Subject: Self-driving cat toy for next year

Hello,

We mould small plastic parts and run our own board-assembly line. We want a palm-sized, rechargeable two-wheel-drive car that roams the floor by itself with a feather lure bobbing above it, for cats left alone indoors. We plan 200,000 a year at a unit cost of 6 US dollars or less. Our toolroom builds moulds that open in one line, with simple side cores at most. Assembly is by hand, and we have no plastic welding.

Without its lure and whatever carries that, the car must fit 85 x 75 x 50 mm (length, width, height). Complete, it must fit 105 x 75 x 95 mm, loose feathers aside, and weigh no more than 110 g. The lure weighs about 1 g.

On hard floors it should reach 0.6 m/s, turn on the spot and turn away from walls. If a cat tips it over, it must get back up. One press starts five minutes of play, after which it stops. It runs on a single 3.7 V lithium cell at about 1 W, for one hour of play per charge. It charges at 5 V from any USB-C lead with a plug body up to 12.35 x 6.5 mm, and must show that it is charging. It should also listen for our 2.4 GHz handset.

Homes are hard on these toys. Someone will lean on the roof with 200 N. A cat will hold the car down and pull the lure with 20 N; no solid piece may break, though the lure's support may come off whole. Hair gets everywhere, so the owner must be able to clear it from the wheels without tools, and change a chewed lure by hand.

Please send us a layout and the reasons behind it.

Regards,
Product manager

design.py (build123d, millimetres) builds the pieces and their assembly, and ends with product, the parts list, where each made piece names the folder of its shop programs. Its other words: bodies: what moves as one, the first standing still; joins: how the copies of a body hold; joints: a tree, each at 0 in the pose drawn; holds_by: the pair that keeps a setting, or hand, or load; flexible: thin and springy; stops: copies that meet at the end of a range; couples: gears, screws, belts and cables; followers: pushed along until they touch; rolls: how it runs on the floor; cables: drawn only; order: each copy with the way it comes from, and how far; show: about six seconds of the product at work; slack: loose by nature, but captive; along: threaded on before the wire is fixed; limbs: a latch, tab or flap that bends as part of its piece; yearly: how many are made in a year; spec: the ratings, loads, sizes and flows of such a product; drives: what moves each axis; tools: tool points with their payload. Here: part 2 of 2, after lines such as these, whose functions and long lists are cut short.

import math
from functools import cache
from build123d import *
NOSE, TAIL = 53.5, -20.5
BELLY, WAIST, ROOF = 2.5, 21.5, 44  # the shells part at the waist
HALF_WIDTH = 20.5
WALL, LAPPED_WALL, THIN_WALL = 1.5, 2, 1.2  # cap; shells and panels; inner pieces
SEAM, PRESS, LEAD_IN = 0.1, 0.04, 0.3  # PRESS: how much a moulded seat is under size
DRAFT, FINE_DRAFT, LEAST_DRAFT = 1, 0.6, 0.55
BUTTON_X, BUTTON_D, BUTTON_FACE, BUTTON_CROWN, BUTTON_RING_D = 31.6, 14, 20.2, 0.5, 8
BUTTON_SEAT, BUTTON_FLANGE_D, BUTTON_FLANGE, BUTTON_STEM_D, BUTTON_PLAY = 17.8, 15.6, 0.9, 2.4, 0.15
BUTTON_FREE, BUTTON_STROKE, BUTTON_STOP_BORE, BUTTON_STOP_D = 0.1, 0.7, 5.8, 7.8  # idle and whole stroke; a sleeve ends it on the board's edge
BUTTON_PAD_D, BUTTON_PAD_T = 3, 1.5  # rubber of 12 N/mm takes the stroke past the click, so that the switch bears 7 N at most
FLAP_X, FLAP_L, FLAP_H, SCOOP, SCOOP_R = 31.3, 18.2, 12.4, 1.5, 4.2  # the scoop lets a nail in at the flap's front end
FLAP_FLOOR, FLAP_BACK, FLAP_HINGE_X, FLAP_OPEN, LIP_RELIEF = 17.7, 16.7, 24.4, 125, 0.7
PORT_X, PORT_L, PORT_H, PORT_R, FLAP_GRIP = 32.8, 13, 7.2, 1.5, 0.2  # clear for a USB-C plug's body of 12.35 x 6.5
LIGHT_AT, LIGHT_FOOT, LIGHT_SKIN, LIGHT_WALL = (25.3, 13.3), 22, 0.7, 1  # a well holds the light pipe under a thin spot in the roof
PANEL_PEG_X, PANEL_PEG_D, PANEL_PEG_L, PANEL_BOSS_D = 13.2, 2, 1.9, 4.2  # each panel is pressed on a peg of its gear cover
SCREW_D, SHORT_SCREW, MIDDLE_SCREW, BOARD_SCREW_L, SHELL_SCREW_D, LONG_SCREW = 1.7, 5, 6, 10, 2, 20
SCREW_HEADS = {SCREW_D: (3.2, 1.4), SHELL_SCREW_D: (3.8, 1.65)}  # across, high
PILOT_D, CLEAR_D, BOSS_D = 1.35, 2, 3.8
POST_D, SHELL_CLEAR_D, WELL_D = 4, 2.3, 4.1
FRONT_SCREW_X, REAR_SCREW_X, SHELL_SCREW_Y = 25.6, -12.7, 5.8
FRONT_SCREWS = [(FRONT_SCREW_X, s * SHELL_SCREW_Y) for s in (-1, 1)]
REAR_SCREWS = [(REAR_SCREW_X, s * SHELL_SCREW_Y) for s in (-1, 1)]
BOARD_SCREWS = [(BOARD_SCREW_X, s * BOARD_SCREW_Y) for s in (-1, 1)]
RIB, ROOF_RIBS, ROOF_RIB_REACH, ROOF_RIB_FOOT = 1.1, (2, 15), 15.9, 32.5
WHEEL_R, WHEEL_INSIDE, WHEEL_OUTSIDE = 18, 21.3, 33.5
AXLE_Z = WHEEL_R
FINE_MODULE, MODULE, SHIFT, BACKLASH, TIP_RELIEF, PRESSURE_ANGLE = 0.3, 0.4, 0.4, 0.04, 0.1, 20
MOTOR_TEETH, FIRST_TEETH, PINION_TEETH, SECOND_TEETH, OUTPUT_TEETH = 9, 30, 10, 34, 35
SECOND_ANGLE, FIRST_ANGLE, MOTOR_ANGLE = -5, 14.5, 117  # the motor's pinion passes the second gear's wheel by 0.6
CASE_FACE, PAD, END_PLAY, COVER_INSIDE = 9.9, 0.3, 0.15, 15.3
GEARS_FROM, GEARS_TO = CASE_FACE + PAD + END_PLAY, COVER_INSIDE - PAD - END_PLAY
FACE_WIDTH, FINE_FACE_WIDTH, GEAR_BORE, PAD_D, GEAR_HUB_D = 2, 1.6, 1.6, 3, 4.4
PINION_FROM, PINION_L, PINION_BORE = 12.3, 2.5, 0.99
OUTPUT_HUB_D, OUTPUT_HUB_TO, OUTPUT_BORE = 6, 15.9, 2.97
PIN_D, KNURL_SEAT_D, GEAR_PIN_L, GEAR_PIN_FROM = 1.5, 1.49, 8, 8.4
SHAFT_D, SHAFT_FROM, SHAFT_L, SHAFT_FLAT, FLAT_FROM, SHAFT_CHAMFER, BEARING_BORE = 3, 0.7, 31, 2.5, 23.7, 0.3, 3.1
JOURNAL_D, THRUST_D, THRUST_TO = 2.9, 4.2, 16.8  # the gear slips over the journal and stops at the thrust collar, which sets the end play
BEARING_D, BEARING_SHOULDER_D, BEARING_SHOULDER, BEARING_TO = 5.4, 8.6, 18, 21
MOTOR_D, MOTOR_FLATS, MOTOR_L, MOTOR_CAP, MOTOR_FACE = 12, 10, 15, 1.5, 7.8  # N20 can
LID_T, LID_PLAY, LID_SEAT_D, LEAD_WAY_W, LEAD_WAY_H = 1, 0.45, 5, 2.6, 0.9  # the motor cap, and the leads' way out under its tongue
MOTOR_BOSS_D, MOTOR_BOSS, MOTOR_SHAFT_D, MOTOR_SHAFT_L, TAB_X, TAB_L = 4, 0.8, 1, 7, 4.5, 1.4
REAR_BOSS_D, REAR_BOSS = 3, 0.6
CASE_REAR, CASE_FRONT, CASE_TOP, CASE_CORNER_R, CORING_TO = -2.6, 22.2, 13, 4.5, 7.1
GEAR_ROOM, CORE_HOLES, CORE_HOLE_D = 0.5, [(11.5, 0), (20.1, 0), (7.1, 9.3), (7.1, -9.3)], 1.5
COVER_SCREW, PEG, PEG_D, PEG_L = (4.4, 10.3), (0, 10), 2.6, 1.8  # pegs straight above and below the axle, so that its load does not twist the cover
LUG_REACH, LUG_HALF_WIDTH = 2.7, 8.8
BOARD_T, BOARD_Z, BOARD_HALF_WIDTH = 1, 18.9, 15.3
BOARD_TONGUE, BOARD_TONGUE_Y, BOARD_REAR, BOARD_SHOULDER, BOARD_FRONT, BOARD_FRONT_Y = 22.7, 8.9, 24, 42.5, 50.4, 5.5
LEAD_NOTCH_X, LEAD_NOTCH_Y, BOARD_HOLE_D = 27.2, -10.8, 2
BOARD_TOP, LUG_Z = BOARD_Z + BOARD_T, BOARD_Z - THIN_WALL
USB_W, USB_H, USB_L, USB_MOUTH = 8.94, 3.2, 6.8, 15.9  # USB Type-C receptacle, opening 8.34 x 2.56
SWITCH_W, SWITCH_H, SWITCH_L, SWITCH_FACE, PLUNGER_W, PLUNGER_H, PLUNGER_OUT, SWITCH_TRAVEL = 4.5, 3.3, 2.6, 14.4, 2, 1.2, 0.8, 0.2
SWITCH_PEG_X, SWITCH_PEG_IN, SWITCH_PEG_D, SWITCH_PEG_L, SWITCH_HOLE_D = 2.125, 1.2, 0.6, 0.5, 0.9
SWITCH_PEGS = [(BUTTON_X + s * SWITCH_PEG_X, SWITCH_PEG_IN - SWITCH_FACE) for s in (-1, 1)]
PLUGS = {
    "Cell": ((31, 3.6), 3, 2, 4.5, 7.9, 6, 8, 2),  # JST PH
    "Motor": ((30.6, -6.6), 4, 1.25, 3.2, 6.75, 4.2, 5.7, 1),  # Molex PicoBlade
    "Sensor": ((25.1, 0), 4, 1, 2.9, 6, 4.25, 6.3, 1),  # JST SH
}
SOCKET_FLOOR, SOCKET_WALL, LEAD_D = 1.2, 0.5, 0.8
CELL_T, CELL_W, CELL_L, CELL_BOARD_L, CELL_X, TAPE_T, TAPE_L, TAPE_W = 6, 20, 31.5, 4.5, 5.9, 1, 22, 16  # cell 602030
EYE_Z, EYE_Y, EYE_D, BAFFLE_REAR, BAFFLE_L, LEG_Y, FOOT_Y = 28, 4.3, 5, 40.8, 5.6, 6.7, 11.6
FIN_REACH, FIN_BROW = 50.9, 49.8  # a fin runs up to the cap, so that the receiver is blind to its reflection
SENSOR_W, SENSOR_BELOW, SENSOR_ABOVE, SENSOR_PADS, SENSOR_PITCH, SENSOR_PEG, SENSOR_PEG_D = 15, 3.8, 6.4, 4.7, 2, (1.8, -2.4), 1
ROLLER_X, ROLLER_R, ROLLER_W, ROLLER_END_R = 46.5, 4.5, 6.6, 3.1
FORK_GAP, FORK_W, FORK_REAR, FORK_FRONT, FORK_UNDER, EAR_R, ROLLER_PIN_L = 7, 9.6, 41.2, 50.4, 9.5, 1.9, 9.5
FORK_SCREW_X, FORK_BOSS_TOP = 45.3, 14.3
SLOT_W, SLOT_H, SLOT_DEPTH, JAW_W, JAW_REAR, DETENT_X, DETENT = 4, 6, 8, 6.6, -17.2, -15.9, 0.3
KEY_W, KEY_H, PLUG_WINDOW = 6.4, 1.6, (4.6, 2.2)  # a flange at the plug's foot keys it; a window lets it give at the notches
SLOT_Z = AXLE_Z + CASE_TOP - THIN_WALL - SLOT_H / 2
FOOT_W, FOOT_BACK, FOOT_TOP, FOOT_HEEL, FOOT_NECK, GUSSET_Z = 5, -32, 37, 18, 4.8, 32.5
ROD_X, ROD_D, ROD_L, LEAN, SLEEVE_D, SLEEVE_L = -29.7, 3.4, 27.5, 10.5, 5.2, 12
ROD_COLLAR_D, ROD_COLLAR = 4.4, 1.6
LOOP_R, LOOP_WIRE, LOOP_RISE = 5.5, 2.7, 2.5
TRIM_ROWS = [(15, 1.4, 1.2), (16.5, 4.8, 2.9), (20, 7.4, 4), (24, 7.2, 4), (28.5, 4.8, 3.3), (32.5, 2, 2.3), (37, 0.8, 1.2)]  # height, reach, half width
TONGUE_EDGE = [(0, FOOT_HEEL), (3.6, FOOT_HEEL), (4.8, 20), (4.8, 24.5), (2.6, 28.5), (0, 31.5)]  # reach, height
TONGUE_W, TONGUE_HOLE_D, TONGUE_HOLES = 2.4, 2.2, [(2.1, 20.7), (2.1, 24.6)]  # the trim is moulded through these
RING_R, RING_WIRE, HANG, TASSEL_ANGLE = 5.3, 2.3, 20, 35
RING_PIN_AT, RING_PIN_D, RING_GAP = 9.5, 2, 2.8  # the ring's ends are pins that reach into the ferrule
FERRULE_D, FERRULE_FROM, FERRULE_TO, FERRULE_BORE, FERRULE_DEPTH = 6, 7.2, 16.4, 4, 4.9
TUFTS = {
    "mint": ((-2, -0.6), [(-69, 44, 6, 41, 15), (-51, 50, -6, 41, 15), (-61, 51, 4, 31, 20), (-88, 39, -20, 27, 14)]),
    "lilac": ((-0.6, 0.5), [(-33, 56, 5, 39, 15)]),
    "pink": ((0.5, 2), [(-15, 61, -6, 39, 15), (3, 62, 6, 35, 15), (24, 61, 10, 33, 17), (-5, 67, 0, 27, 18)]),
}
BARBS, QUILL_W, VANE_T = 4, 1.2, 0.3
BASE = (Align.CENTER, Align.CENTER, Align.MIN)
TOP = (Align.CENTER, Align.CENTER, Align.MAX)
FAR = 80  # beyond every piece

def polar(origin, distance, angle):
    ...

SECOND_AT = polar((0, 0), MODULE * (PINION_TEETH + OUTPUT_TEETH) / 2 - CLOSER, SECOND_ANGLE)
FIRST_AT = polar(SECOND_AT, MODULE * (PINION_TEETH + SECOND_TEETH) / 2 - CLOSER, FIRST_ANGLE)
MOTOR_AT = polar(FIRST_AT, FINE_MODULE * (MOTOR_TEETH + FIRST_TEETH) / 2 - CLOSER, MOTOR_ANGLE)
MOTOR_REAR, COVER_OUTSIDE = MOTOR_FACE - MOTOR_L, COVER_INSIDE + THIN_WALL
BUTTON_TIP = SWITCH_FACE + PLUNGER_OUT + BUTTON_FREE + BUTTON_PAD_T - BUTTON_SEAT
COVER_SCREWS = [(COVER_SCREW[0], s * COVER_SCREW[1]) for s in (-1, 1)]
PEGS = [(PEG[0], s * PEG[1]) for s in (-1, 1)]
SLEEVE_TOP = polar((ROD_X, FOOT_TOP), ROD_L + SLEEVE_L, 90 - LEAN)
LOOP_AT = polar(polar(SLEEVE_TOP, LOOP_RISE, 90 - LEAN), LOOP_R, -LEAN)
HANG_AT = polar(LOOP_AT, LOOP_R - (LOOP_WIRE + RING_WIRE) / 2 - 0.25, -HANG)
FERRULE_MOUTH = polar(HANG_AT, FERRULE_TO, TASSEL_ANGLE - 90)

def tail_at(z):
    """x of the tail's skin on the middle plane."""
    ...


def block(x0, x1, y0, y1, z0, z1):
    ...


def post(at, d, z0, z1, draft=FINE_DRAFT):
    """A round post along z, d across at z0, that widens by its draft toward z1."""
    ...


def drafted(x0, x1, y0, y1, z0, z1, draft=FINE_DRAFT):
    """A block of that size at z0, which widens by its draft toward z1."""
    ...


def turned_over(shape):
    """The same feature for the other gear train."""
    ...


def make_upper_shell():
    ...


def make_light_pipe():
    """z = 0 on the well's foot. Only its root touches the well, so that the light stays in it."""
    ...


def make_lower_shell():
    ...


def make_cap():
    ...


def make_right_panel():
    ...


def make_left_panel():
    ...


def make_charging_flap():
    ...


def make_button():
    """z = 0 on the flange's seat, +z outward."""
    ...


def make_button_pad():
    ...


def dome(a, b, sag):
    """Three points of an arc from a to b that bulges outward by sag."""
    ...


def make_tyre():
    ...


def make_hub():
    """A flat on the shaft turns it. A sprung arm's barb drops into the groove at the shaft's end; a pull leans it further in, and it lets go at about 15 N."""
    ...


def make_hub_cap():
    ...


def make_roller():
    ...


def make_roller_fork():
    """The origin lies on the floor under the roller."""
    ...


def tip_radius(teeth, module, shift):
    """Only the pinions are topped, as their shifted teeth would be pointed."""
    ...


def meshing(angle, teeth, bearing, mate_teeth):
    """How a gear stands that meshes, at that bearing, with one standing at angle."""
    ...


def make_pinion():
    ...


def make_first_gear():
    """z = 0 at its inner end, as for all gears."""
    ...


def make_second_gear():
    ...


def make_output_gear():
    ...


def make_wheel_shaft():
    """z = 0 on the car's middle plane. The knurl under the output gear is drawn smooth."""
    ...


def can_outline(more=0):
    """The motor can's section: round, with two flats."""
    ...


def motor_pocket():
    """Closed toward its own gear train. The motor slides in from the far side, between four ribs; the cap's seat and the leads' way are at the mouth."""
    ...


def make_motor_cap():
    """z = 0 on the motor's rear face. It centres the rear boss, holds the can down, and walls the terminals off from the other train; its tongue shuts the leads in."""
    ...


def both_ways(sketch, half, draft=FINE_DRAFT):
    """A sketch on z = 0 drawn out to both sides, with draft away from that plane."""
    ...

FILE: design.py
@cache
def make_gear_case():
    """In the frame of the right train."""
    round_r = tip_radius(OUTPUT_TEETH, MODULE, -SHIFT) + GEAR_ROOM + THIN_WALL
    lug, slot_top, slot_back = LUG_Z - AXLE_Z, CASE_TOP - THIN_WALL, TAIL + SLOT_DEPTH
    slot_floor, shelf_rear, web = slot_top - SLOT_H, CELL_X - CELL_L / 2, SHAFT_FROM - END_PLAY
    with BuildSketch() as outline:
        with Locations(((CASE_REAR + CASE_FRONT) / 2, 0)):
            Rectangle(CASE_FRONT - CASE_REAR, 2 * CASE_TOP)
        fillet(outline.vertices().group_by(Axis.X)[-1], CASE_CORNER_R)
        fillet(outline.vertices().group_by(Axis.X)[0].sort_by(Axis.Y)[0], 2)
        Circle(round_r)
        with Locations((shelf_rear, slot_top)):  # shelf for the cell
            Rectangle(CASE_REAR + 1 - shelf_rear, THIN_WALL, align=Align.MIN)
    with BuildSketch() as lugs:  # clamped between the shells' bosses
        for x0, x1 in ((REAR_SCREW_X - LUG_REACH, 0.5 - round_r), (CASE_FRONT - 0.5, FRONT_SCREW_X + LUG_REACH)):
            with Locations((x0, lug - 0.05)):
                Rectangle(x1 - x0, THIN_WALL + 0.1, align=Align.MIN)
    with BuildSketch() as jaws:  # the wand's slot
        Polygon((shelf_rear + 1, CASE_TOP), (JAW_REAR, CASE_TOP), (JAW_REAR, slot_top + 0.3), (DETENT_X, slot_top - DETENT), (DETENT_X + 0.7, slot_top), (slot_back, slot_top),
                (slot_back, slot_floor), (DETENT_X + 0.7, slot_floor), (DETENT_X, slot_floor + DETENT), (JAW_REAR, slot_floor - 0.3), (JAW_REAR, slot_floor - THIN_WALL), (slot_back, slot_floor - THIN_WALL),
                (slot_back, lug + 0.5), (slot_back + THIN_WALL, lug + 0.5), (slot_back + THIN_WALL, slot_top), (shelf_rear + 1, slot_top), align=None)
    with BuildSketch(Plane.XY.offset(web)) as coring:
        Circle(round_r - THIN_WALL - 0.15)
        with Locations((CORING_TO, 0)):
            Rectangle(FAR, FAR, align=(Align.MIN, Align.CENTER), mode=Mode.SUBTRACT)
    with BuildPart() as hollow:
        extrude(coring.sketch, amount=CASE_FACE, taper=-FINE_DRAFT)
        add(post((0, 0), BEARING_D, CASE_FACE + 1, 0), mode=Mode.SUBTRACT)
        add(post((0, 0), JOURNAL_D + BEARING_BORE - SHAFT_D, web, CASE_FACE + 1))  # the shaft runs in the deep end
        with Locations((0, 0, CASE_FACE - SHAFT_CHAMFER)):
            Cone(BEARING_BORE / 2, BEARING_BORE / 2 + 1, 1, align=BASE)
        add([post(at, PILOT_D - 0.15, web, CASE_FACE + 1) for at in COVER_SCREWS])
        add([post(at, PEG_D - 0.1, web, CASE_FACE + 1) for at in PEGS])
        add([post(at, CORE_HOLE_D, web, CASE_FACE + 1) for at in CORE_HOLES])
        with Locations(*[(*at, GEAR_PIN_FROM) for at in (FIRST_AT, SECOND_AT)]):
            Cylinder(PIN_D / 2 + 0.01, GEAR_PIN_L, align=BASE)
        with Locations((*MOTOR_AT, MOTOR_FACE)):
            Cylinder((MOTOR_BOSS_D - PRESS) / 2, CASE_FACE, align=BASE)
            Cone(MOTOR_BOSS_D / 2 + LEAD_IN / 2, MOTOR_BOSS_D / 2 - LEAD_IN / 2, LEAD_IN, align=BASE)
    with BuildPart() as case:
        add(both_ways(outline.sketch, CASE_FACE))
        add(both_ways(lugs.sketch, LUG_HALF_WIDTH, LEAST_DRAFT))
        add(both_ways(jaws.sketch, JAW_W / 2))
        for way in (1, -1):
            with Locations(*[(x, way * y, way * CASE_FACE) for x, y in (FIRST_AT, SECOND_AT)]):
                Cylinder(PAD_D / 2 - 0.1, 2 * PAD)  # thrust pads
        for room in (hollow.part, motor_pocket()):
            add([room, turned_over(room)], mode=Mode.SUBTRACT)
        with BuildSketch(Plane.XZ.offset(-lug - THIN_WALL - 0.2)):
            with Locations(*[(x, y + math.copysign(2, y)) for x, y in FRONT_SCREWS + REAR_SCREWS]):
                SlotCenterToCenter(4, SHELL_CLEAR_D, rotation=90)
        extrude(amount=THIN_WALL + 0.4, mode=Mode.SUBTRACT)
    return case.part


def chamber(more):
    """The room that one train needs, with more all round."""
    gears = [((0, 0), OUTPUT_TEETH, MODULE, -SHIFT), (SECOND_AT, SECOND_TEETH, MODULE, -SHIFT), (FIRST_AT, FIRST_TEETH, FINE_MODULE, -SHIFT), (MOTOR_AT, MOTOR_TEETH, FINE_MODULE, SHIFT)]
    with BuildSketch(Plane.XY.offset(CASE_FACE)) as room:
        for at, *gear in gears:
            with Locations(at):
                Circle(tip_radius(*gear) + GEAR_ROOM + more)
    return room.sketch


@cache
def make_gear_cover():
    depth, pin_end = COVER_INSIDE - CASE_FACE, GEAR_PIN_FROM + GEAR_PIN_L + END_PLAY
    with BuildPart() as cover:
        extrude(chamber(THIN_WALL), amount=depth + THIN_WALL, taper=FINE_DRAFT)
        chamfer(cover.faces().sort_by(Axis.Z)[-1].edges(), 0.6)
        with BuildSketch(Plane.XY.offset(CASE_FACE)):  # ears
            for screw, peg in zip(COVER_SCREWS, PEGS):
                with Locations(screw):
                    Circle(BOSS_D / 2 + 0.1)
                with Locations(peg):
                    Circle(PEG_D / 2 + 0.7)
                with Locations(((screw[0] + peg[0]) / 2, 0.8 * screw[1])):
                    Rectangle(screw[0] - peg[0] + BOSS_D, BOSS_D)
        extrude(amount=THIN_WALL)
        add(post((0, 0), BEARING_SHOULDER_D, BEARING_SHOULDER, COVER_INSIDE))
        add(post((0, 0), BEARING_D, BEARING_TO, BEARING_SHOULDER))
        add([post(at, PIN_D + 2 * RIB, pin_end + RIB, COVER_INSIDE) for at in (FIRST_AT, SECOND_AT)])
        extrude(chamber(0), amount=depth, taper=FINE_DRAFT, mode=Mode.SUBTRACT)
        with Locations(*[(*at, COVER_INSIDE) for at in (FIRST_AT, SECOND_AT)]):
            Cylinder(PAD_D / 2, PAD, align=TOP)
        with Locations(*[(*at, pin_end) for at in (FIRST_AT, SECOND_AT)]):  # blind seats shut the pins in
            Cylinder(PIN_D / 2 + 0.02, depth, align=TOP, mode=Mode.SUBTRACT)
        with Locations((0, 0, OUTPUT_HUB_TO + 2 * END_PLAY)):
            Cylinder(OUTPUT_HUB_D / 2 + 0.3, depth, align=TOP, mode=Mode.SUBTRACT)
        with Locations((0, 0, THRUST_TO + END_PLAY)):
            Cylinder(THRUST_D / 2 + 0.3, depth, align=TOP, mode=Mode.SUBTRACT)
            Cylinder(BEARING_BORE / 2, 2 * depth, mode=Mode.SUBTRACT)
            Cone(BEARING_BORE / 2 + SHAFT_CHAMFER, BEARING_BORE / 2, SHAFT_CHAMFER, align=BASE, mode=Mode.SUBTRACT)
        with Locations(*[(*at, CASE_FACE) for at in COVER_SCREWS]):
            Cylinder(CLEAR_D / 2, THIN_WALL, align=BASE, mode=Mode.SUBTRACT)
        with Locations(*[(*at, CASE_FACE) for at in PEGS]):
            Cone(PEG_D / 2 - 0.1, PEG_D / 2, PEG_L, align=TOP)
        with BuildPart() as peg:  # for the side panel
            with Locations((PANEL_PEG_X, 0, COVER_OUTSIDE)):
                Cylinder(PANEL_PEG_D / 2, PANEL_PEG_L, align=BASE)
            chamfer(peg.faces().sort_by(Axis.Z)[-1].edges(), LEAD_IN)
    return cover.part


# ================================================================ sensor and boards
@cache
def make_main_board():
    with BuildPart() as board:
        with BuildSketch() as outline:
            side = [(BOARD_TONGUE, BOARD_TONGUE_Y), (BOARD_REAR, BOARD_TONGUE_Y), (BOARD_REAR, BOARD_HALF_WIDTH), (BOARD_SHOULDER, BOARD_HALF_WIDTH), (BOARD_FRONT, BOARD_FRONT_Y)]
            Polygon(*[(x, -y) for x, y in side], *side[::-1], align=None)
            with Locations((LEAD_NOTCH_X, LEAD_NOTCH_Y)):  # the lower motor's leads come up here
                Rectangle(FAR, FAR, align=Align.MAX, mode=Mode.SUBTRACT)
            fillet(outline.vertices(), 0.6)
            for places, d in ((FRONT_SCREWS, SHELL_CLEAR_D), (BOARD_SCREWS, BOARD_HOLE_D), (SWITCH_PEGS, SWITCH_HOLE_D)):
                with Locations(*places):
                    Circle(d / 2, mode=Mode.SUBTRACT)
        extrude(amount=BOARD_T)
    return board.part


@cache
def make_sensor_board():
    """Its parts look along +z; x is the car's y."""
    with BuildPart() as board:
        with BuildSketch():
            with Locations((0, (SENSOR_ABOVE - SENSOR_BELOW) / 2)):
                RectangleRounded(SENSOR_W, SENSOR_ABOVE + SENSOR_BELOW, 1)
            Circle(BOARD_HOLE_D / 2, mode=Mode.SUBTRACT)
            with Locations(SENSOR_PEG):
                Circle(SENSOR_PEG_D / 2 + 0.05, mode=Mode.SUBTRACT)
        extrude(amount=BOARD_T)
    return board.part


@cache
def make_baffle():
    """Two tunnels on a bridge over the main board. z = 0 half way along them; x is the car's y."""
    foot, half = BOARD_TOP - EYE_Z, BAFFLE_L / 2
    with BuildSketch() as front:
        SlotCenterToCenter(2 * EYE_Y, EYE_D + 2 * THIN_WALL)
        for s in (-1, 1):
            with Locations((s * (LEG_Y - THIN_WALL / 2), foot)):
                Rectangle(THIN_WALL, -foot - 1.5, align=(Align.CENTER, Align.MIN))
            with Locations((s * (LEG_Y - THIN_WALL + FOOT_Y) / 2, foot)):
                Rectangle(FOOT_Y - LEG_Y + THIN_WALL, THIN_WALL, align=(Align.CENTER, Align.MIN))
    high, reach, brow = EYE_D / 2 + THIN_WALL - SEAM, FIN_REACH - BAFFLE_REAR - half, FIN_BROW - BAFFLE_REAR - half
    with BuildSketch(Plane.YZ) as fin:
        Polygon((-high, half - 0.5), (high, half - 0.5), (high - SEAM, brow), (0, reach), (SEAM - high, reach), align=None)
    with BuildPart() as baffle:
        add(both_ways(front.sketch, half))
        add([post((s * EYE_Y, 0), EYE_D, -half, half + 1, DRAFT) for s in (-1, 1)], mode=Mode.SUBTRACT)
        add(extrude(fin.sketch, amount=THIN_WALL, both=True, mode=Mode.PRIVATE) & drafted(-THIN_WALL / 2, THIN_WALL / 2, -FAR, FAR, reach, 0))
        with Locations((0, 0, -half)):
            Cylinder(PILOT_D / 2, SHORT_SCREW - BOARD_T + 0.6, align=BASE, mode=Mode.SUBTRACT)
        with Locations((*SENSOR_PEG, -half)):
            Cylinder(SENSOR_PEG_D / 2, BOARD_T, align=TOP)
        with BuildSketch(Plane.XZ.offset(-foot - THIN_WALL - 0.1)):
            with Locations(*[(y, x - BAFFLE_REAR - half - 2) for x, y in BOARD_SCREWS]):
                SlotCenterToCenter(4, CLEAR_D, rotation=90)
        extrude(amount=2 * THIN_WALL, mode=Mode.SUBTRACT)
    return baffle.part


@cache
def make_foam_tape():
    with BuildPart() as tape:
        with BuildSketch():
            RectangleRounded(TAPE_L, TAPE_W, 1)
        extrude(amount=TAPE_T)
    return tape.part


# ================================================================ wand, trim and tassel
def tongue(x):
    """The pierced web that the trim is moulded on, behind a face at x."""
    with BuildSketch(Plane.XZ) as outline:
        Polygon((x + 1, FOOT_HEEL), *[(x - reach, z) for reach, z in TONGUE_EDGE], (x + 1, TONGUE_EDGE[-1][1]), align=None)
        with Locations(*[(x - reach, z) for reach, z in TONGUE_HOLES]):
            Circle(TONGUE_HOLE_D / 2, mode=Mode.SUBTRACT)
    return extrude(outline.sketch, amount=TONGUE_W / 2, both=True, mode=Mode.PRIVATE)


@cache
def make_wand():
    skin = [(tail_at(z) - 0.15, z) for z in (WAIST, SLOT_Z, GUSSET_Z)]
    neck, plug_end = FOOT_BACK + FOOT_NECK, TAIL + SLOT_DEPTH
    top, bottom = SLOT_Z + SLOT_H / 2, SLOT_Z - SLOT_H / 2
    with BuildPart() as wand:
        with BuildSketch(Plane.XZ) as foot:
            with BuildLine():
                Polyline(skin[0], (FOOT_BACK + 3, FOOT_HEEL), (FOOT_BACK, FOOT_HEEL), (FOOT_BACK, FOOT_TOP), (neck, FOOT_TOP))
                ThreePointArc(dome((neck, FOOT_TOP), skin[-1], 0.9))
                ThreePointArc(skin)
            make_face()
        extrude(amount=FOOT_W / 2, both=True)
        fillet(wand.faces().filter_by(Axis.Y).edges(), 0.8)
        with BuildSketch(Plane.XZ) as plug:  # a notch above and below
            edge = [(TAIL - 1, 0), (DETENT_X - 1.4, 0), (DETENT_X, DETENT), (DETENT_X + 0.7, 0), (plug_end - 0.8, 0), (plug_end, 0.6)]
            Polygon(*[(x, bottom + d) for x, d in edge], *[(x, top - d) for x, d in edge[::-1]], align=None)
            with Locations((DETENT_X, SLOT_Z)):
                SlotOverall(*PLUG_WINDOW, mode=Mode.SUBTRACT)
        extrude(amount=SLOT_W / 2, both=True)
        add(extrude(plug.sketch, amount=KEY_W / 2, both=True, mode=Mode.PRIVATE) & block(TAIL, FAR, -FAR, FAR, bottom, bottom + KEY_H))  # the key
        add(tongue(FOOT_BACK))
        with Locations(Location((ROD_X, 0, FOOT_TOP), (0, LEAN, 0))):
            with Locations((0, 0, -1)):
                Cylinder(ROD_D / 2, ROD_L + 2, align=BASE)
        with BuildPart() as collar:
            with Locations(Location((ROD_X, 0, FOOT_TOP), (0, LEAN, 0))):
                Cylinder(ROD_COLLAR_D / 2, 2 * ROD_COLLAR)
            fillet(collar.edges().filter_by(GeomType.CIRCLE), 0.4)
        with BuildPart() as sleeve:
            with Locations(Location((SLEEVE_TOP[0], 0, SLEEVE_TOP[1]), (0, LEAN, 0))):
                Cylinder(SLEEVE_D / 2, SLEEVE_L, align=TOP)
            fillet(sleeve.edges().filter_by(GeomType.CIRCLE), 0.5)
        with Locations(Location((LOOP_AT[0], 0, LOOP_AT[1]), (90, 0, 0))):
            Torus(LOOP_R, LOOP_WIRE / 2)
    return wand.part


@cache
def make_tail_trim():
    """z = 0 on the floor, x = 0 on the back of the wand's foot."""
    with BuildPart() as trim:
        for z, reach, half in TRIM_ROWS:
            with BuildSketch(Plane.XY.offset(z)):
                with BuildLine():
                    Spline((0, half), (-reach, 0), (0, -half), tangents=((-1, 0), (1, 0)))
                    Line((0, -half), (0, half))
                make_face()
        loft()
        add(tongue(0), mode=Mode.SUBTRACT)
    return trim.part


@cache
def make_tassel_ring():
    """Hangs down -z from the middle of its top. The ferrule closes it: both legs carry a pull, and a hand spreads them to change the feathers."""
    cheek = FERRULE_D / 2 + SEAM / 2
    with BuildPart() as ring:
        with Locations(Location((0, 0, -RING_R), (0, 90, 0))):
            Torus(RING_R, RING_WIRE / 2)
        add(block(-FAR, FAR, -cheek, cheek, -FAR, -RING_R), mode=Mode.SUBTRACT)
        for s in (-1, 1):
            with BuildPart() as pin:
                with Locations(Plane((0, s * RING_GAP / 2, -RING_PIN_AT), z_dir=(0, s, 0))):
                    Cylinder(RING_PIN_D / 2, cheek - RING_GAP / 2, align=BASE)
                chamfer(pin.faces().sort_by(Axis.Y)[0 if s > 0 else -1].edges(), LEAD_IN / 2)
    return ring.part


@cache
def make_tassel_holder():
    """The ferrule, in the ring's frame."""
    with BuildPart() as holder:
        with Locations((0, 0, -FERRULE_FROM)):
            Cylinder(FERRULE_D / 2, FERRULE_TO - FERRULE_FROM, align=TOP)
        fillet(holder.edges().filter_by(GeomType.CIRCLE), 0.4)
        with Locations((0, 0, -RING_PIN_AT)):
            Cylinder(RING_PIN_D / 2, 2 * FERRULE_D, rotation=(90, 0, 0), mode=Mode.SUBTRACT)
        add(post((0, 0), FERRULE_BORE, FERRULE_DEPTH - FERRULE_TO, -FERRULE_TO - 1), mode=Mode.SUBTRACT)
    return holder.part


@cache
def make_tuft(colour):
    """A bound bundle of dyed feather barbs; the origin is the ferrule's mouth."""
    (y0, y1), feathers = TUFTS[colour]
    down = Vector(0, 0, -1).rotate(Axis.Y, -TASSEL_ANGLE)
    vanes = []
    for k, (bearing, rise, twist, length, spread) in enumerate(feathers):
        way = Vector(0, 0, -1).rotate(Axis.Y, -rise).rotate(Axis.Z, bearing)
        across = Vector(0, 1, 0).rotate(Axis.Z, bearing).rotate(Axis((0, 0, 0), way), twist)
        root = Vector(0, (y0 + y1) / 2, 0) + down * (0.2 + 0.05 * k)
        pitch, edge = spread / BARBS, [polar((0, 0), 0.7 * length, -0.55 * spread)]
        for barb in range(BARBS):
            angle, reach = (barb + 0.5) * pitch - spread / 2, length - 1.2 * ((barb + k) % 3)
            edge += [polar((0, 0), reach, angle - 0.06 * pitch), polar((0, 0), reach, angle + 0.06 * pitch), polar((0, 0), (0.84 - 0.06 * (barb % 2)) * length, angle + pitch / 2)]
        edge[-1] = polar((0, 0), 0.7 * length, 0.55 * spread)
        plane = Plane(root, x_dir=way, z_dir=way.cross(across))
        outline = Wire.make_polygon([(0, -QUILL_W / 2), *edge, (0, QUILL_W / 2)])
        vanes.append(Solid.extrude(plane.offset(-VANE_T / 2) * Face(outline), plane.z_dir * VANE_T))
    with BuildPart() as tuft:
        with Locations(Plane((0, 0, 0), x_dir=down.cross(Vector(0, 1, 0)), z_dir=down) * Pos(0, 0, 1)):
            Cylinder(FERRULE_BORE / 2, FERRULE_DEPTH + 1, align=TOP)
        add(block(-FAR, FAR, y0, y1, -FAR, FAR), mode=Mode.INTERSECT)
        for vane in vanes:
            add(vane)
    return tuft.part


# ================================================================ bought parts
@cache
def make_screw(length, d=SCREW_D):
    with BuildPart() as screw:
        with BuildSketch(Plane.XZ):
            across, high = SCREW_HEADS[d]
            Polygon((0, -length), (0.1 * d, -length), (d / 2, 0.8 * d - length), (d / 2, 0), (across / 2, 0), (across / 2, 0.58 * high), (0.65 * d, high), (0, high), align=None)
        revolve(axis=Axis.Z)
        with BuildSketch(Plane.XY.offset(high)):
            Rectangle(1.8, 0.4)
            Rectangle(0.4, 1.8)
        extrude(amount=-0.8, mode=Mode.SUBTRACT)
    return screw.part


@cache
def make_pin(length):
    with BuildPart() as pin:
        Cylinder(PIN_D / 2, length, align=BASE)
        chamfer(pin.edges().filter_by(GeomType.CIRCLE), 0.15)
    return pin.part


@cache
def make_motor():
    """z = 0 on the can's front."""
    with BuildPart() as motor:
        extrude(can_outline(), amount=MOTOR_CAP - MOTOR_L)
        extrude(can_outline(-0.1), amount=-MOTOR_L)  # brush cap
        Cylinder(MOTOR_BOSS_D / 2, MOTOR_BOSS, align=BASE)
        with Locations((0, 0, -MOTOR_L)):
            Cylinder(REAR_BOSS_D / 2, REAR_BOSS, align=TOP)
            with Locations((TAB_X, 0), (-TAB_X, 0)):
                Box(0.3, 1.4, TAB_L, align=TOP)
        Cylinder(MOTOR_SHAFT_D / 2 + 0.02, 2 * MOTOR_L - 2, mode=Mode.SUBTRACT)
    return motor.part


@cache
def make_motor_shaft():
    with BuildPart() as shaft:
        with Locations((0, 0, MOTOR_SHAFT_L)):
            Cylinder(MOTOR_SHAFT_D / 2, MOTOR_SHAFT_L + MOTOR_L - 1.05, align=TOP)
    return shaft.part


@cache
def make_cell():
    with BuildPart() as cell:
        with Locations((-CELL_BOARD_L / 2, 0, 0)):
            Box(CELL_L - CELL_BOARD_L, CELL_W, CELL_T, align=BASE)
        fillet(cell.edges().filter_by(Axis.X), 0.3 * CELL_T)
        with Locations(((CELL_L - CELL_BOARD_L) / 2, 0, CELL_T / 2)):  # protection board under tape
            Box(CELL_BOARD_L, CELL_W - 1.5, 3.6)
    return cell.part


@cache
def make_usb_socket():
    """z = 0 on the board, the mouth at y = 0."""
    with BuildPart() as socket:
        with BuildSketch(Plane.XZ):
            with Locations((0, USB_H / 2)):
                RectangleRounded(USB_W, USB_H, 1.3)
        extrude(amount=USB_L)
        with BuildSketch(Plane.XZ):
            with Locations((0, USB_H / 2)):
                SlotOverall(8.34, 2.56)
        extrude(amount=6.2, mode=Mode.SUBTRACT)
        with Locations((0, -1.6, USB_H / 2)):
            Box(6.7, 4.7, 0.7, align=(Align.CENTER, Align.MAX, Align.CENTER))
    return socket.part


@cache
def make_switch():
    """z = 0 on the board, the face at y = 0."""
    with BuildPart() as switch:
        Box(SWITCH_W, SWITCH_L, SWITCH_H, align=(Align.CENTER, Align.MIN, Align.MIN))
        with Locations((0, 0, WAIST - BOARD_TOP)):
            Box(PLUNGER_W + 0.1, 2 * (1 + SWITCH_TRAVEL), PLUNGER_H + 0.1, mode=Mode.SUBTRACT)
        with Locations(*[(s * SWITCH_PEG_X, SWITCH_PEG_IN) for s in (-1, 1)]):  # its pegs stand in the board
            Cylinder(SWITCH_PEG_D / 2, SWITCH_PEG_L, align=TOP)
    return switch.part


@cache
def make_plunger():
    with BuildPart() as plunger:
        with Locations((0, 1, WAIST - BOARD_TOP)):
            Box(PLUNGER_W, 1 + PLUNGER_OUT, PLUNGER_H, align=(Align.CENTER, Align.MAX, Align.CENTER))
    return plunger.part


def plug_outline(name, more=0):
    _, poles, pitch, width, length, *_ = PLUGS[name]
    with BuildSketch(Plane.XY.offset(SOCKET_FLOOR)) as outline:
        Rectangle(width - 2 * SOCKET_WALL + 2 * more, length - 2 * SOCKET_WALL + 2 * more)
        with Locations((width / 2 - SOCKET_WALL, 0)):  # key
            Rectangle(2 * SOCKET_WALL + 2 * more, pitch * (poles - 1) + 2 * more)
    return outline.sketch


@cache
def make_socket(name):
    width, length, height = PLUGS[name][3:6]
    with BuildPart() as socket:
        Box(width, length, height, align=BASE)
        extrude(plug_outline(name, -0.01), amount=height, mode=Mode.SUBTRACT)
    return socket.part


@cache
def make_plug(name):
    width, length, height, mated = PLUGS[name][3:7]
    with BuildPart() as plug:
        extrude(plug_outline(name), amount=height - SOCKET_FLOOR)
        with Locations((0, 0, height)):  # the head, to grip it by
            Box(width, length, mated - height, align=BASE)
    return plug.part


# ================================================================ assembly
TRAINS = (Location((0, 0, AXLE_Z), (90, 0, 0)), Location((0, 0, AXLE_Z), (-90, 0, 0)))  # right, left
SECOND_TURN = meshing(0, OUTPUT_TEETH, SECOND_ANGLE, PINION_TEETH)
FIRST_TURN = meshing(SECOND_TURN, SECOND_TEETH, FIRST_ANGLE, PINION_TEETH)
PINION_TURN = meshing(FIRST_TURN, FIRST_TEETH, MOTOR_ANGLE, MOTOR_TEETH)
SHELF_Z = AXLE_Z + CASE_TOP - 0.05
FORWARD = Plane((BAFFLE_REAR, 0, EYE_Z), x_dir=(0, 1, 0), z_dir=(1, 0, 0)).location

if __name__ == "__main__":
    at_mouth = Location((FERRULE_MOUTH[0], 0, FERRULE_MOUTH[1]))
    at_button = Location((BUTTON_X, -BUTTON_SEAT, WAIST), (90, 0, 0))
    at_loop = Location((HANG_AT[0], 0, HANG_AT[1]), (0, -TASSEL_ANGLE, 0))
    on_board = {name: Location((*at, BOARD_TOP)) for name, (at, *_) in PLUGS.items()}
    assembly = Compound(children=[
        Location() * make_lower_shell(),  # Lower shell-1
        Location() * make_upper_shell(),  # Upper shell-1
        Location() * make_cap(),  # Cap-1
        Location((*LIGHT_AT, LIGHT_FOOT)) * make_light_pipe(),  # Light pipe-1
        Location() * make_right_panel(),  # Right panel-1
        Location() * make_left_panel(),  # Left panel-1
        Location() * make_charging_flap(),  # Charging flap-1
        at_button * make_button(),  # Button-1
        at_button * Pos(0, 0, BUTTON_TIP - BUTTON_PAD_T) * make_button_pad(),  # Button pad-1
        *[train * make_hub() for train in TRAINS],  # Hub
        *[train * make_hub_cap() for train in TRAINS],  # Hub cap
        *[train * make_tyre() for train in TRAINS],  # Tyre
        Location((ROLLER_X, 0, 0)) * make_roller_fork(),  # Roller fork-1
        Location((ROLLER_X, 0, ROLLER_R), (90, 0, 0)) * make_roller(),  # Roller-1
        Location((ROLLER_X, ROLLER_PIN_L / 2, ROLLER_R), (90, 0, 0)) * make_pin(ROLLER_PIN_L),  # Roller pin-1
        TRAINS[0] * make_gear_case(),  # Gear case-1
        *[train * make_gear_cover() for train in TRAINS],  # Gear cover
        *[train * Pos(*MOTOR_AT, MOTOR_FACE) * make_motor() for train in TRAINS],  # Motor
        *[train * Pos(*MOTOR_AT, MOTOR_FACE) * make_motor_shaft() for train in TRAINS],  # Motor shaft
        *[train * Location((*MOTOR_AT, MOTOR_REAR), (180, 0, 0)) * make_motor_cap() for train in TRAINS],  # Motor cap
        *[train * Location((*MOTOR_AT, PINION_FROM), PINION_TURN) * make_pinion() for train in TRAINS],  # Pinion
        *[train * Location((*FIRST_AT, GEARS_FROM), FIRST_TURN) * make_first_gear() for train in TRAINS],  # First gear
        *[train * Location((*SECOND_AT, GEARS_FROM), SECOND_TURN) * make_second_gear() for train in TRAINS],  # Second gear
        *[train * Pos(0, 0, GEARS_TO - FACE_WIDTH) * make_output_gear() for train in TRAINS],  # Output gear
        *[train * make_wheel_shaft() for train in TRAINS],  # Wheel shaft
        *[train * Pos(*at, GEAR_PIN_FROM) * make_pin(GEAR_PIN_L) for train in TRAINS for at in (FIRST_AT, SECOND_AT)],  # Gear pin
        *[train * Pos(*at, CASE_FACE + THIN_WALL) * make_screw(MIDDLE_SCREW) for train in TRAINS for at in COVER_SCREWS],  # Cover screw
        *[Location((*at, LUG_Z - THIN_WALL), (180, 0, 0)) * make_screw(LONG_SCREW, SHELL_SCREW_D) for at in FRONT_SCREWS + REAR_SCREWS],  # Shell screw
        *[Location((*at, BOARD_TOP + THIN_WALL)) * make_screw(BOARD_SCREW_L) for at in BOARD_SCREWS],  # Board screw
        Location((FORK_SCREW_X, 0, FORK_BOSS_TOP + THIN_WALL)) * make_screw(SHORT_SCREW),  # Fork screw-1
        FORWARD * Location((0, 0, -BOARD_T), (180, 0, 0)) * make_screw(SHORT_SCREW),  # Sensor screw-1
        Location((0, 0, BOARD_Z)) * make_main_board(),  # Main board-1
        Location((PORT_X, USB_MOUTH, BOARD_TOP)) * make_usb_socket(),  # USB socket-1
        Location((BUTTON_X, -SWITCH_FACE, BOARD_TOP)) * make_switch(),  # Switch-1
        Location((BUTTON_X, -SWITCH_FACE, BOARD_TOP)) * make_plunger(),  # Switch plunger-1
        on_board["Cell"] * make_socket("Cell"),  # Cell socket-1
        on_board["Cell"] * make_plug("Cell"),  # Cell plug-1
        on_board["Motor"] * make_socket("Motor"),  # Motor socket-1
        on_board["Motor"] * make_plug("Motor"),  # Motor plug-1
        on_board["Sensor"] * make_socket("Sensor"),  # Sensor socket-1
        on_board["Sensor"] * make_plug("Sensor"),  # Sensor plug-1
        FORWARD * Pos(0, 0, -BOARD_T) * make_sensor_board(),  # Sensor board-1
        FORWARD * Pos(0, 0, BAFFLE_L / 2) * make_baffle(),  # Baffle-1
        Location((CELL_X - CELL_BOARD_L / 2, 0, SHELF_Z)) * make_foam_tape(),  # Foam tape-1
        Location((CELL_X, 0, SHELF_Z + TAPE_T)) * make_cell(),  # Cell-1
        Location() * make_wand(),  # Wand-1
        Location((FOOT_BACK, 0, 0)) * make_tail_trim(),  # Tail trim-1
        at_loop * make_tassel_ring(),  # Tassel ring-1
        at_loop * make_tassel_holder(),  # Tassel holder-1
        at_mouth * make_tuft("mint"),  # Mint feathers-1
        at_mouth * make_tuft("lilac"),  # Lilac feathers-1
        at_mouth * make_tuft("pink"),  # Pink feathers-1
    ])

WHITE, NATURAL, GREY, ORANGE, BLACK = "#f1f1f3 plastic", "#e6dfc8 plastic", "#8d8b8a plastic", "#fb6a1e plastic", "#161616 plastic"
MOTOR = "small brushed DC motor N20, 3.7 V, 16500 rpm, 0.46 A and 0.9 mN m stalled, with a knurled 1 mm shaft and 100 nF across its terminals"
SWITCH = "side-push tactile switch 4.5 x 3.4 x 3.3, surface mount with two locating pegs, 1.6 N"
SIDES = ((1, "right", -1), (2, "left", 1))
ACROSS = [0, 1, 0]


def made(name, material, finish):
    return {name: {"folder": name.lower().replace(" ", "_"), "material": material, "finish": finish}}


def in_train(n, at, z):
    """A point of the right (1) or left (2) train in the car's frame."""
    return list((TRAINS[n - 1] * Pos(*at, z)).position)


def step(copy, way=None, travel=30):
    return {"put": [copy], **({"from": way, "travel": travel} if way else {})}


def group(name, *steps):
    return {"group": name, "steps": list(steps)}


def lead(colour, *way):
    """One insulated wire through points (x, y, z, dx, dy, dz) of the body."""
    return {"d": LEAD_D, "finish": f"{colour} plastic", "through": [["body", list(p[:3]), list(p[3:])] for p in way]}


def into_plug(name, pole):
    (x, y), poles, pitch, *_, mated, _ = PLUGS[name]
    return (x, y + pitch * (pole - (poles - 1) / 2), BOARD_TOP + mated, 0, 0, -1)


def from_motor(n, tab):
    """A lead's way under the motor cap and out of the case: straight from the front tab (1), or round the cap's seat from the rear one (-1)."""
    way = [(TAB_X, 0, 1, 0)] if tab > 0 else [(-TAB_X, 0, 0.5, 1), (0, LID_SEAT_D / 2 + LEAD_D, 1, 0), (TAB_X, 2 * LEAD_D, 1, -0.5)]
    way.append((CASE_FRONT - MOTOR_AT[0], 0 if tab > 0 else LEAD_D, 1, 0))
    return [(*in_train(n, (MOTOR_AT[0] + x, MOTOR_AT[1] + y), LID_T + LEAD_WAY_H / 2 - CASE_FACE), dx, 0, dy if n == 1 else -dy) for x, y, dx, dy in way]


def train_steps(n, out):
    way = [0, out, 0]
    return [step(f"Gear pin-{2 * n - 1}", way), step(f"Gear pin-{2 * n}", way), step(f"Second gear-{n}", way), step(f"First gear-{n}", way),
            group(f"axle {n}", step(f"Wheel shaft-{n}"), step(f"Output gear-{n}", [0, -out, 0])), step(f"@axle {n}", way), step(f"Gear cover-{n}", way),
            step(f"Cover screw-{2 * n - 1}", way), step(f"Cover screw-{2 * n}", way)]


UP, DOWN, AHEAD, BEHIND, LEFT, RIGHT = [0, 0, 1], [0, 0, -1], [1, 0, 0], [-1, 0, 0], [0, 1, 0], [0, -1, 0]
OUT_OF_FERRULE = list(Vector(DOWN).rotate(Axis.Y, -TASSEL_ANGLE))
FEATHERS = [f"{colour.title()} feathers-1" for colour in TUFTS]
ACROSS_RING = Vector(AHEAD).rotate(Axis.Y, -TASSEL_ANGLE)
SOLDERED = ["USB socket-1", *[f"{name} socket-1" for name in PLUGS]]

product = {
    "name": "Two-wheel cat teaser car",
    "yearly": 200000,

    "pieces": {
        **made("Lower shell", "ABS", WHITE), **made("Upper shell", "ABS", WHITE),
        **made("Cap", "PC", BLACK),  # dyed to pass infrared
        **made("Light pipe", "PC", "clear"),
        **made("Right panel", "ABS", GREY), **made("Left panel", "ABS", GREY),
        **made("Charging flap", "silicone", ORANGE), **made("Button", "ABS", ORANGE), **made("Button pad", "rubber EPDM", "black rubber"),
        **made("Hub", "ABS", WHITE), **made("Hub cap", "ABS", WHITE), **made("Tyre", "silicone", ORANGE),
        **made("Roller fork", "ABS", "#6f6e6d plastic"), **made("Roller", "acetal (POM)", GREY),
        **made("Gear case", "ABS", "#3a3a3c plastic"), **made("Gear cover", "ABS", "#3a3a3c plastic"), **made("Motor cap", "ABS", "#3a3a3c plastic"),
        **made("Pinion", "PA6", NATURAL), **made("First gear", "acetal (POM)", WHITE),
        **made("Second gear", "PA6", NATURAL), **made("Output gear", "acetal (POM)", WHITE),
        **made("Wheel shaft", "bolt steel 23MnB4", "nickel"),
        **made("Main board", "FR4", "green"), **made("Sensor board", "FR4", "green"), **made("Baffle", "ABS", BLACK),
        **made("Foam tape", "foam", "#d9d9d9 plastic"),
        **made("Wand", "TPU", GREY),  # the grade is 95 Shore A, 60 MPa or more, so that it props the overturned car
        **made("Tail trim", "TPU", ORANGE),
        **made("Tassel ring", "PA6", "#9a9896 plastic"), **made("Tassel holder", "PA6", "#9a9896 plastic"),
        **{f"{colour.title()} feathers": {"bought": f"tuft of dyed feather barbs, {colour}, 45 long", "material": "feather", "finish": f"{shade} plastic", "grams": 0.15, "flexible": True}
           for colour, shade in (("mint", "#a5e3d8"), ("lilac", "#e0dcea"), ("pink", "#f6c4e6"))},
        "Motor": {"bought": MOTOR, "material": "steel", "finish": "zinc steel", "grams": 5},
        "Motor shaft": {"bought": MOTOR, "material": "steel", "finish": "steel", "grams": 0.15},
        "Cell": {"bought": "lithium polymer pouch cell 602030, 3.7 V, 300 mAh, 5 C, with protection board and 10 k thermistor, three leads", "material": "foil pouch, lithium polymer", "finish": "silver foil", "grams": 7.7},
        "USB socket": {"bought": "USB-C receptacle, 6 pins, power only, 5 V 3 A", "material": "stainless steel", "finish": "steel", "grams": 0.5},
        "Switch": {"bought": SWITCH, "material": "pa6", "finish": "steel", "grams": 0.1},
        "Switch plunger": {"bought": SWITCH, "material": "pa6", "finish": "black plastic", "grams": 0.01},
        **{f"{name} {part}": {"bought": f"wire-to-board {part}, {poles} poles, {pitch} mm, keyed, {amperes} A", "material": "pa6", "finish": "#efe9d8 plastic", "grams": 0.025 * poles * pitch}
           for name, (_, poles, pitch, *_, amperes) in PLUGS.items() for part in ("socket", "plug")},
        "Gear pin": {"bought": f"ISO2338 {PIN_D}x{GEAR_PIN_L}"},
        "Roller pin": {"bought": f"toy axle {PIN_D} x {ROLLER_PIN_L}, knurled in the middle", "material": "steel", "finish": "nickel", "grams": 0.14},
        **{f"{name} screw": {"bought": f"TAPPING {SCREW_D}x{length}"}
           for name, length in (("Cover", MIDDLE_SCREW), ("Board", BOARD_SCREW_L), ("Fork", SHORT_SCREW), ("Sensor", SHORT_SCREW))},
        "Shell screw": {"bought": f"TAPPING {SHELL_SCREW_D}x{LONG_SCREW}"},
    },
    "bodies": {
        "body": ["Lower shell-1"],
        **{f"{side} wheel": [f"Wheel shaft-{n}", f"Output gear-{n}", f"Hub-{n}", f"Hub cap-{n}", f"Tyre-{n}"] for n, side, _ in SIDES},
        **{f"{side} second gear": [f"Second gear-{n}"] for n, side, _ in SIDES},
        **{f"{side} first gear": [f"First gear-{n}"] for n, side, _ in SIDES},
        **{f"{side} rotor": [f"Motor shaft-{n}", f"Pinion-{n}"] for n, side, _ in SIDES},
        "roller": ["Roller-1", "Roller pin-1"], "button": ["Button-1", "Button pad-1"], "plunger": ["Switch plunger-1"], "tassel": ["Tassel ring-1", "Tassel holder-1", *FEATHERS],
    },
    "joins": [  # the gear pins need none: blind seats in case and cover shut them in
        # Pressed on knurls, which are drawn smooth
        *[join for n in (1, 2) for join in ([f"Pinion-{n}", f"Motor shaft-{n}", "press"], [f"Output gear-{n}", f"Wheel shaft-{n}", "press"])],
        ["Roller pin-1", "Roller-1", "press"], ["Light pipe-1", "Upper shell-1", "press"],
        *[join for n, side, _ in SIDES for join in ([f"Motor-{n}", "Gear case-1", "press"], [f"Motor cap-{n}", "Gear case-1", "press"], [f"{side.title()} panel-1", f"Gear cover-{n}", "press"])],
        *[join for n in (1, 2) for join in ([f"Hub-{n}", f"Wheel shaft-{n}", "snap"], [f"Hub cap-{n}", f"Hub-{n}", "glue"])],
        # Rubber stretched over a rim and hooked over a peg
        *[[f"Tyre-{n}", f"Hub-{n}", "snap"] for n in (1, 2)], ["Charging flap-1", "Left panel-1", "snap"],
        ["Cap-1", "Upper shell-1", "glue"], ["Wand-1", "Gear case-1", "snap"], ["Tail trim-1", "Wand-1", "overmould"], ["Tassel holder-1", "Tassel ring-1", "snap"],
        *[[part, "Main board-1", "solder"] for part in (*SOLDERED, "Switch-1")],
        # The plugs hold by their own friction locks, and pull out by hand
        *[[f"{name} plug-1", f"{name} socket-1", "press"] for name in PLUGS],
        ["Foam tape-1", "Gear case-1", "glue"], ["Cell-1", "Foam tape-1", "glue"], ["Button pad-1", "Button-1", "glue"],  # their own adhesive, which peels
        *[[tuft, "Tassel holder-1", "glue"] for tuft in FEATHERS],
    ],
    "joints": [
        *[{"name": f"{side} {name}", "type": "hinge", "on": "body", "moves": f"{side} {name}", "at": in_train(n, at, GEARS_TO - 1), "axis": ACROSS}
          for n, side, _ in SIDES for name, at in (("wheel", (0, 0)), ("second gear", SECOND_AT), ("first gear", FIRST_AT), ("rotor", MOTOR_AT))],
        {"name": "roller", "type": "hinge", "on": "body", "moves": "roller", "at": [ROLLER_X, 0, ROLLER_R], "axis": ACROSS},
        {"name": "button", "type": "slide", "on": "body", "moves": "button", "at": [BUTTON_X, -BUTTON_SEAT, WAIST], "axis": LEFT, "range": [0, BUTTON_STROKE]},
        {"name": "plunger", "type": "slide", "on": "body", "moves": "plunger", "at": [BUTTON_X, -SWITCH_FACE, WAIST], "axis": LEFT, "range": [0, SWITCH_TRAVEL]},
        # Two linked rings: the holder swings under its own weight, and can also slide round the loop
        {"name": "tassel", "type": "ball", "on": "body", "moves": "tassel", "at": [HANG_AT[0], 0, HANG_AT[1]], "axis": RIGHT, "slack": True, "holds_by": "hand"},
    ],
    "stops": [{"joint": "button", "at": 0, "between": ["Button-1", "Right panel-1"]}, {"joint": "button", "at": BUTTON_STROKE, "between": ["Button-1", "Main board-1"]}],
    "followers": [{"joint": "plunger", "between": ["Switch plunger-1", "Button pad-1"], "toward": -1}],
    "couples": [couple for n, side, _ in SIDES for couple in (
        {"follows": f"{side} second gear", "drive": f"{side} wheel", "ratio": -OUTPUT_TEETH / PINION_TEETH, "between": [f"Second gear-{n}", f"Output gear-{n}"]},
        {"follows": f"{side} first gear", "drive": f"{side} second gear", "ratio": -SECOND_TEETH / PINION_TEETH, "between": [f"First gear-{n}", f"Second gear-{n}"]},
        {"follows": f"{side} rotor", "drive": f"{side} first gear", "ratio": -FIRST_TEETH / MOTOR_TEETH, "between": [f"Pinion-{n}", f"First gear-{n}"]})],
    "drives": [{"joint": f"{side} wheel", "by": [f"Motor-{n}", f"Motor shaft-{n}"], "rated": 0.006, "peak": 0.021, "speed": 2270, "brake": False} for n, side, _ in SIDES],
    # Each wheel has its own motor, and their difference steers; "roll" turns both alike
    "rolls": {"along": AHEAD, "wheels": [["right wheel", "Tyre-1"], ["left wheel", "Tyre-2"], ["roller", "Roller-1"]]},
    "limbs": [{"name": "flap", "of": "Charging flap-1", "box": [[FLAP_HINGE_X, FLAP_BACK - 1, WAIST - FLAP_H], [FLAP_X + FLAP_L, HALF_WIDTH + 1, WAIST + FLAP_H]],
               "at": [FLAP_HINGE_X, HALF_WIDTH - 0.5, WAIST], "axis": UP, "range": [0, FLAP_OPEN]}],
    "tools": [{"on": "Wand-1", "at": [HANG_AT[0], 0, HANG_AT[1]], "payload_kg": 0.001}],
    # Rails: VBUS, 5 V 0.2 A, from the USB-C socket to the charger. VBAT, 3.7 V, 0.9 A at most, from the cell (5 C: 1.5 A; red and black lead, 2 A plug)
    #   to the bridges, the lamps and the regulator. +3V0, 0.1 A, from the regulator to the controller and the sensor board.
    # Right motor: bridge A of the DRV8847, blue and white lead. Left motor: bridge B, green and white lead. Both end in the motor plug, and are shorted to brake.
    #   Each bridge chops at 0.42 A on its shunt, also when it reverses at speed. The controller reads the shunts: after half a second of stall it backs off,
    #   and after three stalls in a row it switches off, so that a held motor takes 2.1 J and warms by 1 K.
    # Thermistor: the cell's yellow lead, to the charger (which charges from 0 to 45 C only) and to the controller (no running above 50 C).
    # Sensor board: four leads (GND, echo, the emitter's cathode, +3V0) to the sensor plug. The button and the vibration switch are inputs of the controller,
    #   whose sleep line cuts both bridges when the button is pressed, the charger is at work or the five minutes end.
    # Radio: 2.4 GHz, in the controller, with a chip antenna at the board's nose. It listens for the maker's remote, which is a product of its own.
    "cables": [
        *[lead(colour, (CELL_X + CELL_L / 2, 0.6 + pole, SHELF_Z + TAPE_T + CELL_T / 2, 1, 0, 0), (26.5, 0.6 + pole, 35, 1, 0, 0), into_plug("Cell", pole)) for pole, colour in enumerate(("red", "black", "yellow"))],
        lead("blue", *from_motor(1, 1), (26, 9.3, 24.7, 1, 0.1, 0), (32, 9.3, 24.7, 1, 0, 0), (36, 4, 25.5, 0, -1, 0.3), (35.2, -2.2, 28.4, -0.6, -1, 0.3), into_plug("Motor", 3)),
        lead("white", *from_motor(1, -1), (26, 9.5, 25.6, 1, 0.1, 0), (32.5, 9.8, 25.6, 1, 0, 0), (37, 4, 26, 0, -1, 0.3), (35.8, -3.2, 28.8, -0.6, -1, 0.3), into_plug("Motor", 2)),
        lead("green", *from_motor(2, 1), (25.6, -11, 14, 0.3, -0.5, 1), (25.6, -11.8, 19, 0, 0, 1), (25.6, -11.8, 25, 0, 0, 1), (28.3, -9.9, 29, 1, 0.7, 0), into_plug("Motor", 0)),
        lead("white", *from_motor(2, -1), (26, -11.8, 13.4, 0.3, -0.5, 1), (26, -12.8, 19, 0, 0, 1), (26, -12.8, 26, 0, 0, 1), (28.6, -9.6, 30.2, 0.7, 1, 0), into_plug("Motor", 1)),
        *[lead(colour, (BAFFLE_REAR - BOARD_T, SENSOR_PITCH * (pole - 1.5), EYE_Z + SENSOR_PADS, -1, 0, 0), (31, pole - 2.6, 31.5, -1, 0, 0), into_plug("Sensor", pole)) for pole, colour in enumerate(("black", "white", "yellow", "red"))],
    ],
    "order": [
        *[group(f"motor {n}", {"put": [f"Motor-{n}", f"Motor shaft-{n}"]}, step(f"Pinion-{n}", [0, out, 0], 10)) for n, _, out in SIDES],
        group("left flank", step("Left panel-1"), step("Charging flap-1", LEFT, 10)),
        group("drive", step("Gear case-1"), step("@motor 1", LEFT), step("Motor cap-1", LEFT, 10), step("@motor 2", RIGHT), step("Motor cap-2", RIGHT, 10),
              *train_steps(1, -1), *train_steps(2, 1), step("Right panel-1", RIGHT, 40), step("@left flank", LEFT, 40)),
        group("nose wheel", step("Roller fork-1"), step("Roller-1", DOWN, 15), step("Roller pin-1", LEFT, 15)),  # shown apart: the pin is pressed into the roller first, and both snap in from below
        group("button", step("Button-1"), step("Button pad-1", LEFT, 10)),
        group("main board", step("Main board-1"), *[step(part, UP, 10) for part in SOLDERED], {"put": ["Switch-1", "Switch plunger-1"], "from": UP, "travel": 10}),
        group("sensor", step("Baffle-1"), step("Sensor board-1", BEHIND, 10), step("Sensor screw-1", BEHIND, 10)),
        group("roof", step("Upper shell-1"), step("Cap-1", UP), step("Light pipe-1", DOWN, 25)),
        step("Lower shell-1"), step("@nose wheel", DOWN, 20), step("Fork screw-1", UP), step("@drive", UP, 40),
        # The button is set into its bore from inside; the board comes down beside it, and its last move pushes the button home
        {"put": ["@button"], "path": [[0, 5, 0], [0, 0, 30]]},
        {"put": ["@main board"], "path": [[0, 0.6, 0], [0, 0, 7], [0, -0.6, 0], [0, 0, 25]]},
        step("@sensor", UP), step("Board screw-1", UP), step("Board screw-2", UP),
        step("Motor plug-1", UP), step("Sensor plug-1", UP), step("Foam tape-1", UP), step("Cell-1", UP), step("Cell plug-1", UP),
        step("@roof", UP), *[step(f"Shell screw-{n}", DOWN) for n in (1, 2, 3, 4)],
        *[move for n, side, out in SIDES for move in (group(f"{side} wheel", step(f"Hub-{n}"), step(f"Hub cap-{n}", [0, out, 0], 10), step(f"Tyre-{n}", [0, out, 0], 15)), step(f"@{side} wheel", [0, out, 0], 15))],
        group("wand", step("Wand-1"), step("Tail trim-1", BEHIND, 10)), step("@wand", BEHIND, 15),  # the trim is moulded on
        {"put": ["Tassel ring-1"], "path": [list(Vector(OUT_OF_FERRULE) * -2), [0, 12, 0], [10, 0, 40]]},
        group("tassel", step("Tassel holder-1"), *[step(tuft, OUT_OF_FERRULE, 10) for tuft in FEATHERS]), step("@tassel", list(ACROSS_RING), 15),
    ],
    "show": [
        {"move": {"button": BUTTON_STROKE}, "seconds": 0.3}, {"move": {"button": 0}, "light": True, "seconds": 0.3},
        {"move": {"roll": 160, "tassel.turn": 10}, "seconds": 1.5}, {"move": {"tassel.turn": 45}, "seconds": 0.4},
        {"move": {"roll": 40, "tassel.turn": 5}, "seconds": 1.2}, {"move": {"roll": 200, "tassel.turn": 30}, "seconds": 1.3}, {"move": {"roll": 0, "tassel.turn": 0}, "seconds": 1.5},
    ],
    "spec": {"size": [None, 2 * WHEEL_OUTSIDE, None], "grams": 95, "volts": 3.7, "watts": 1, "run_hours": 1},
}
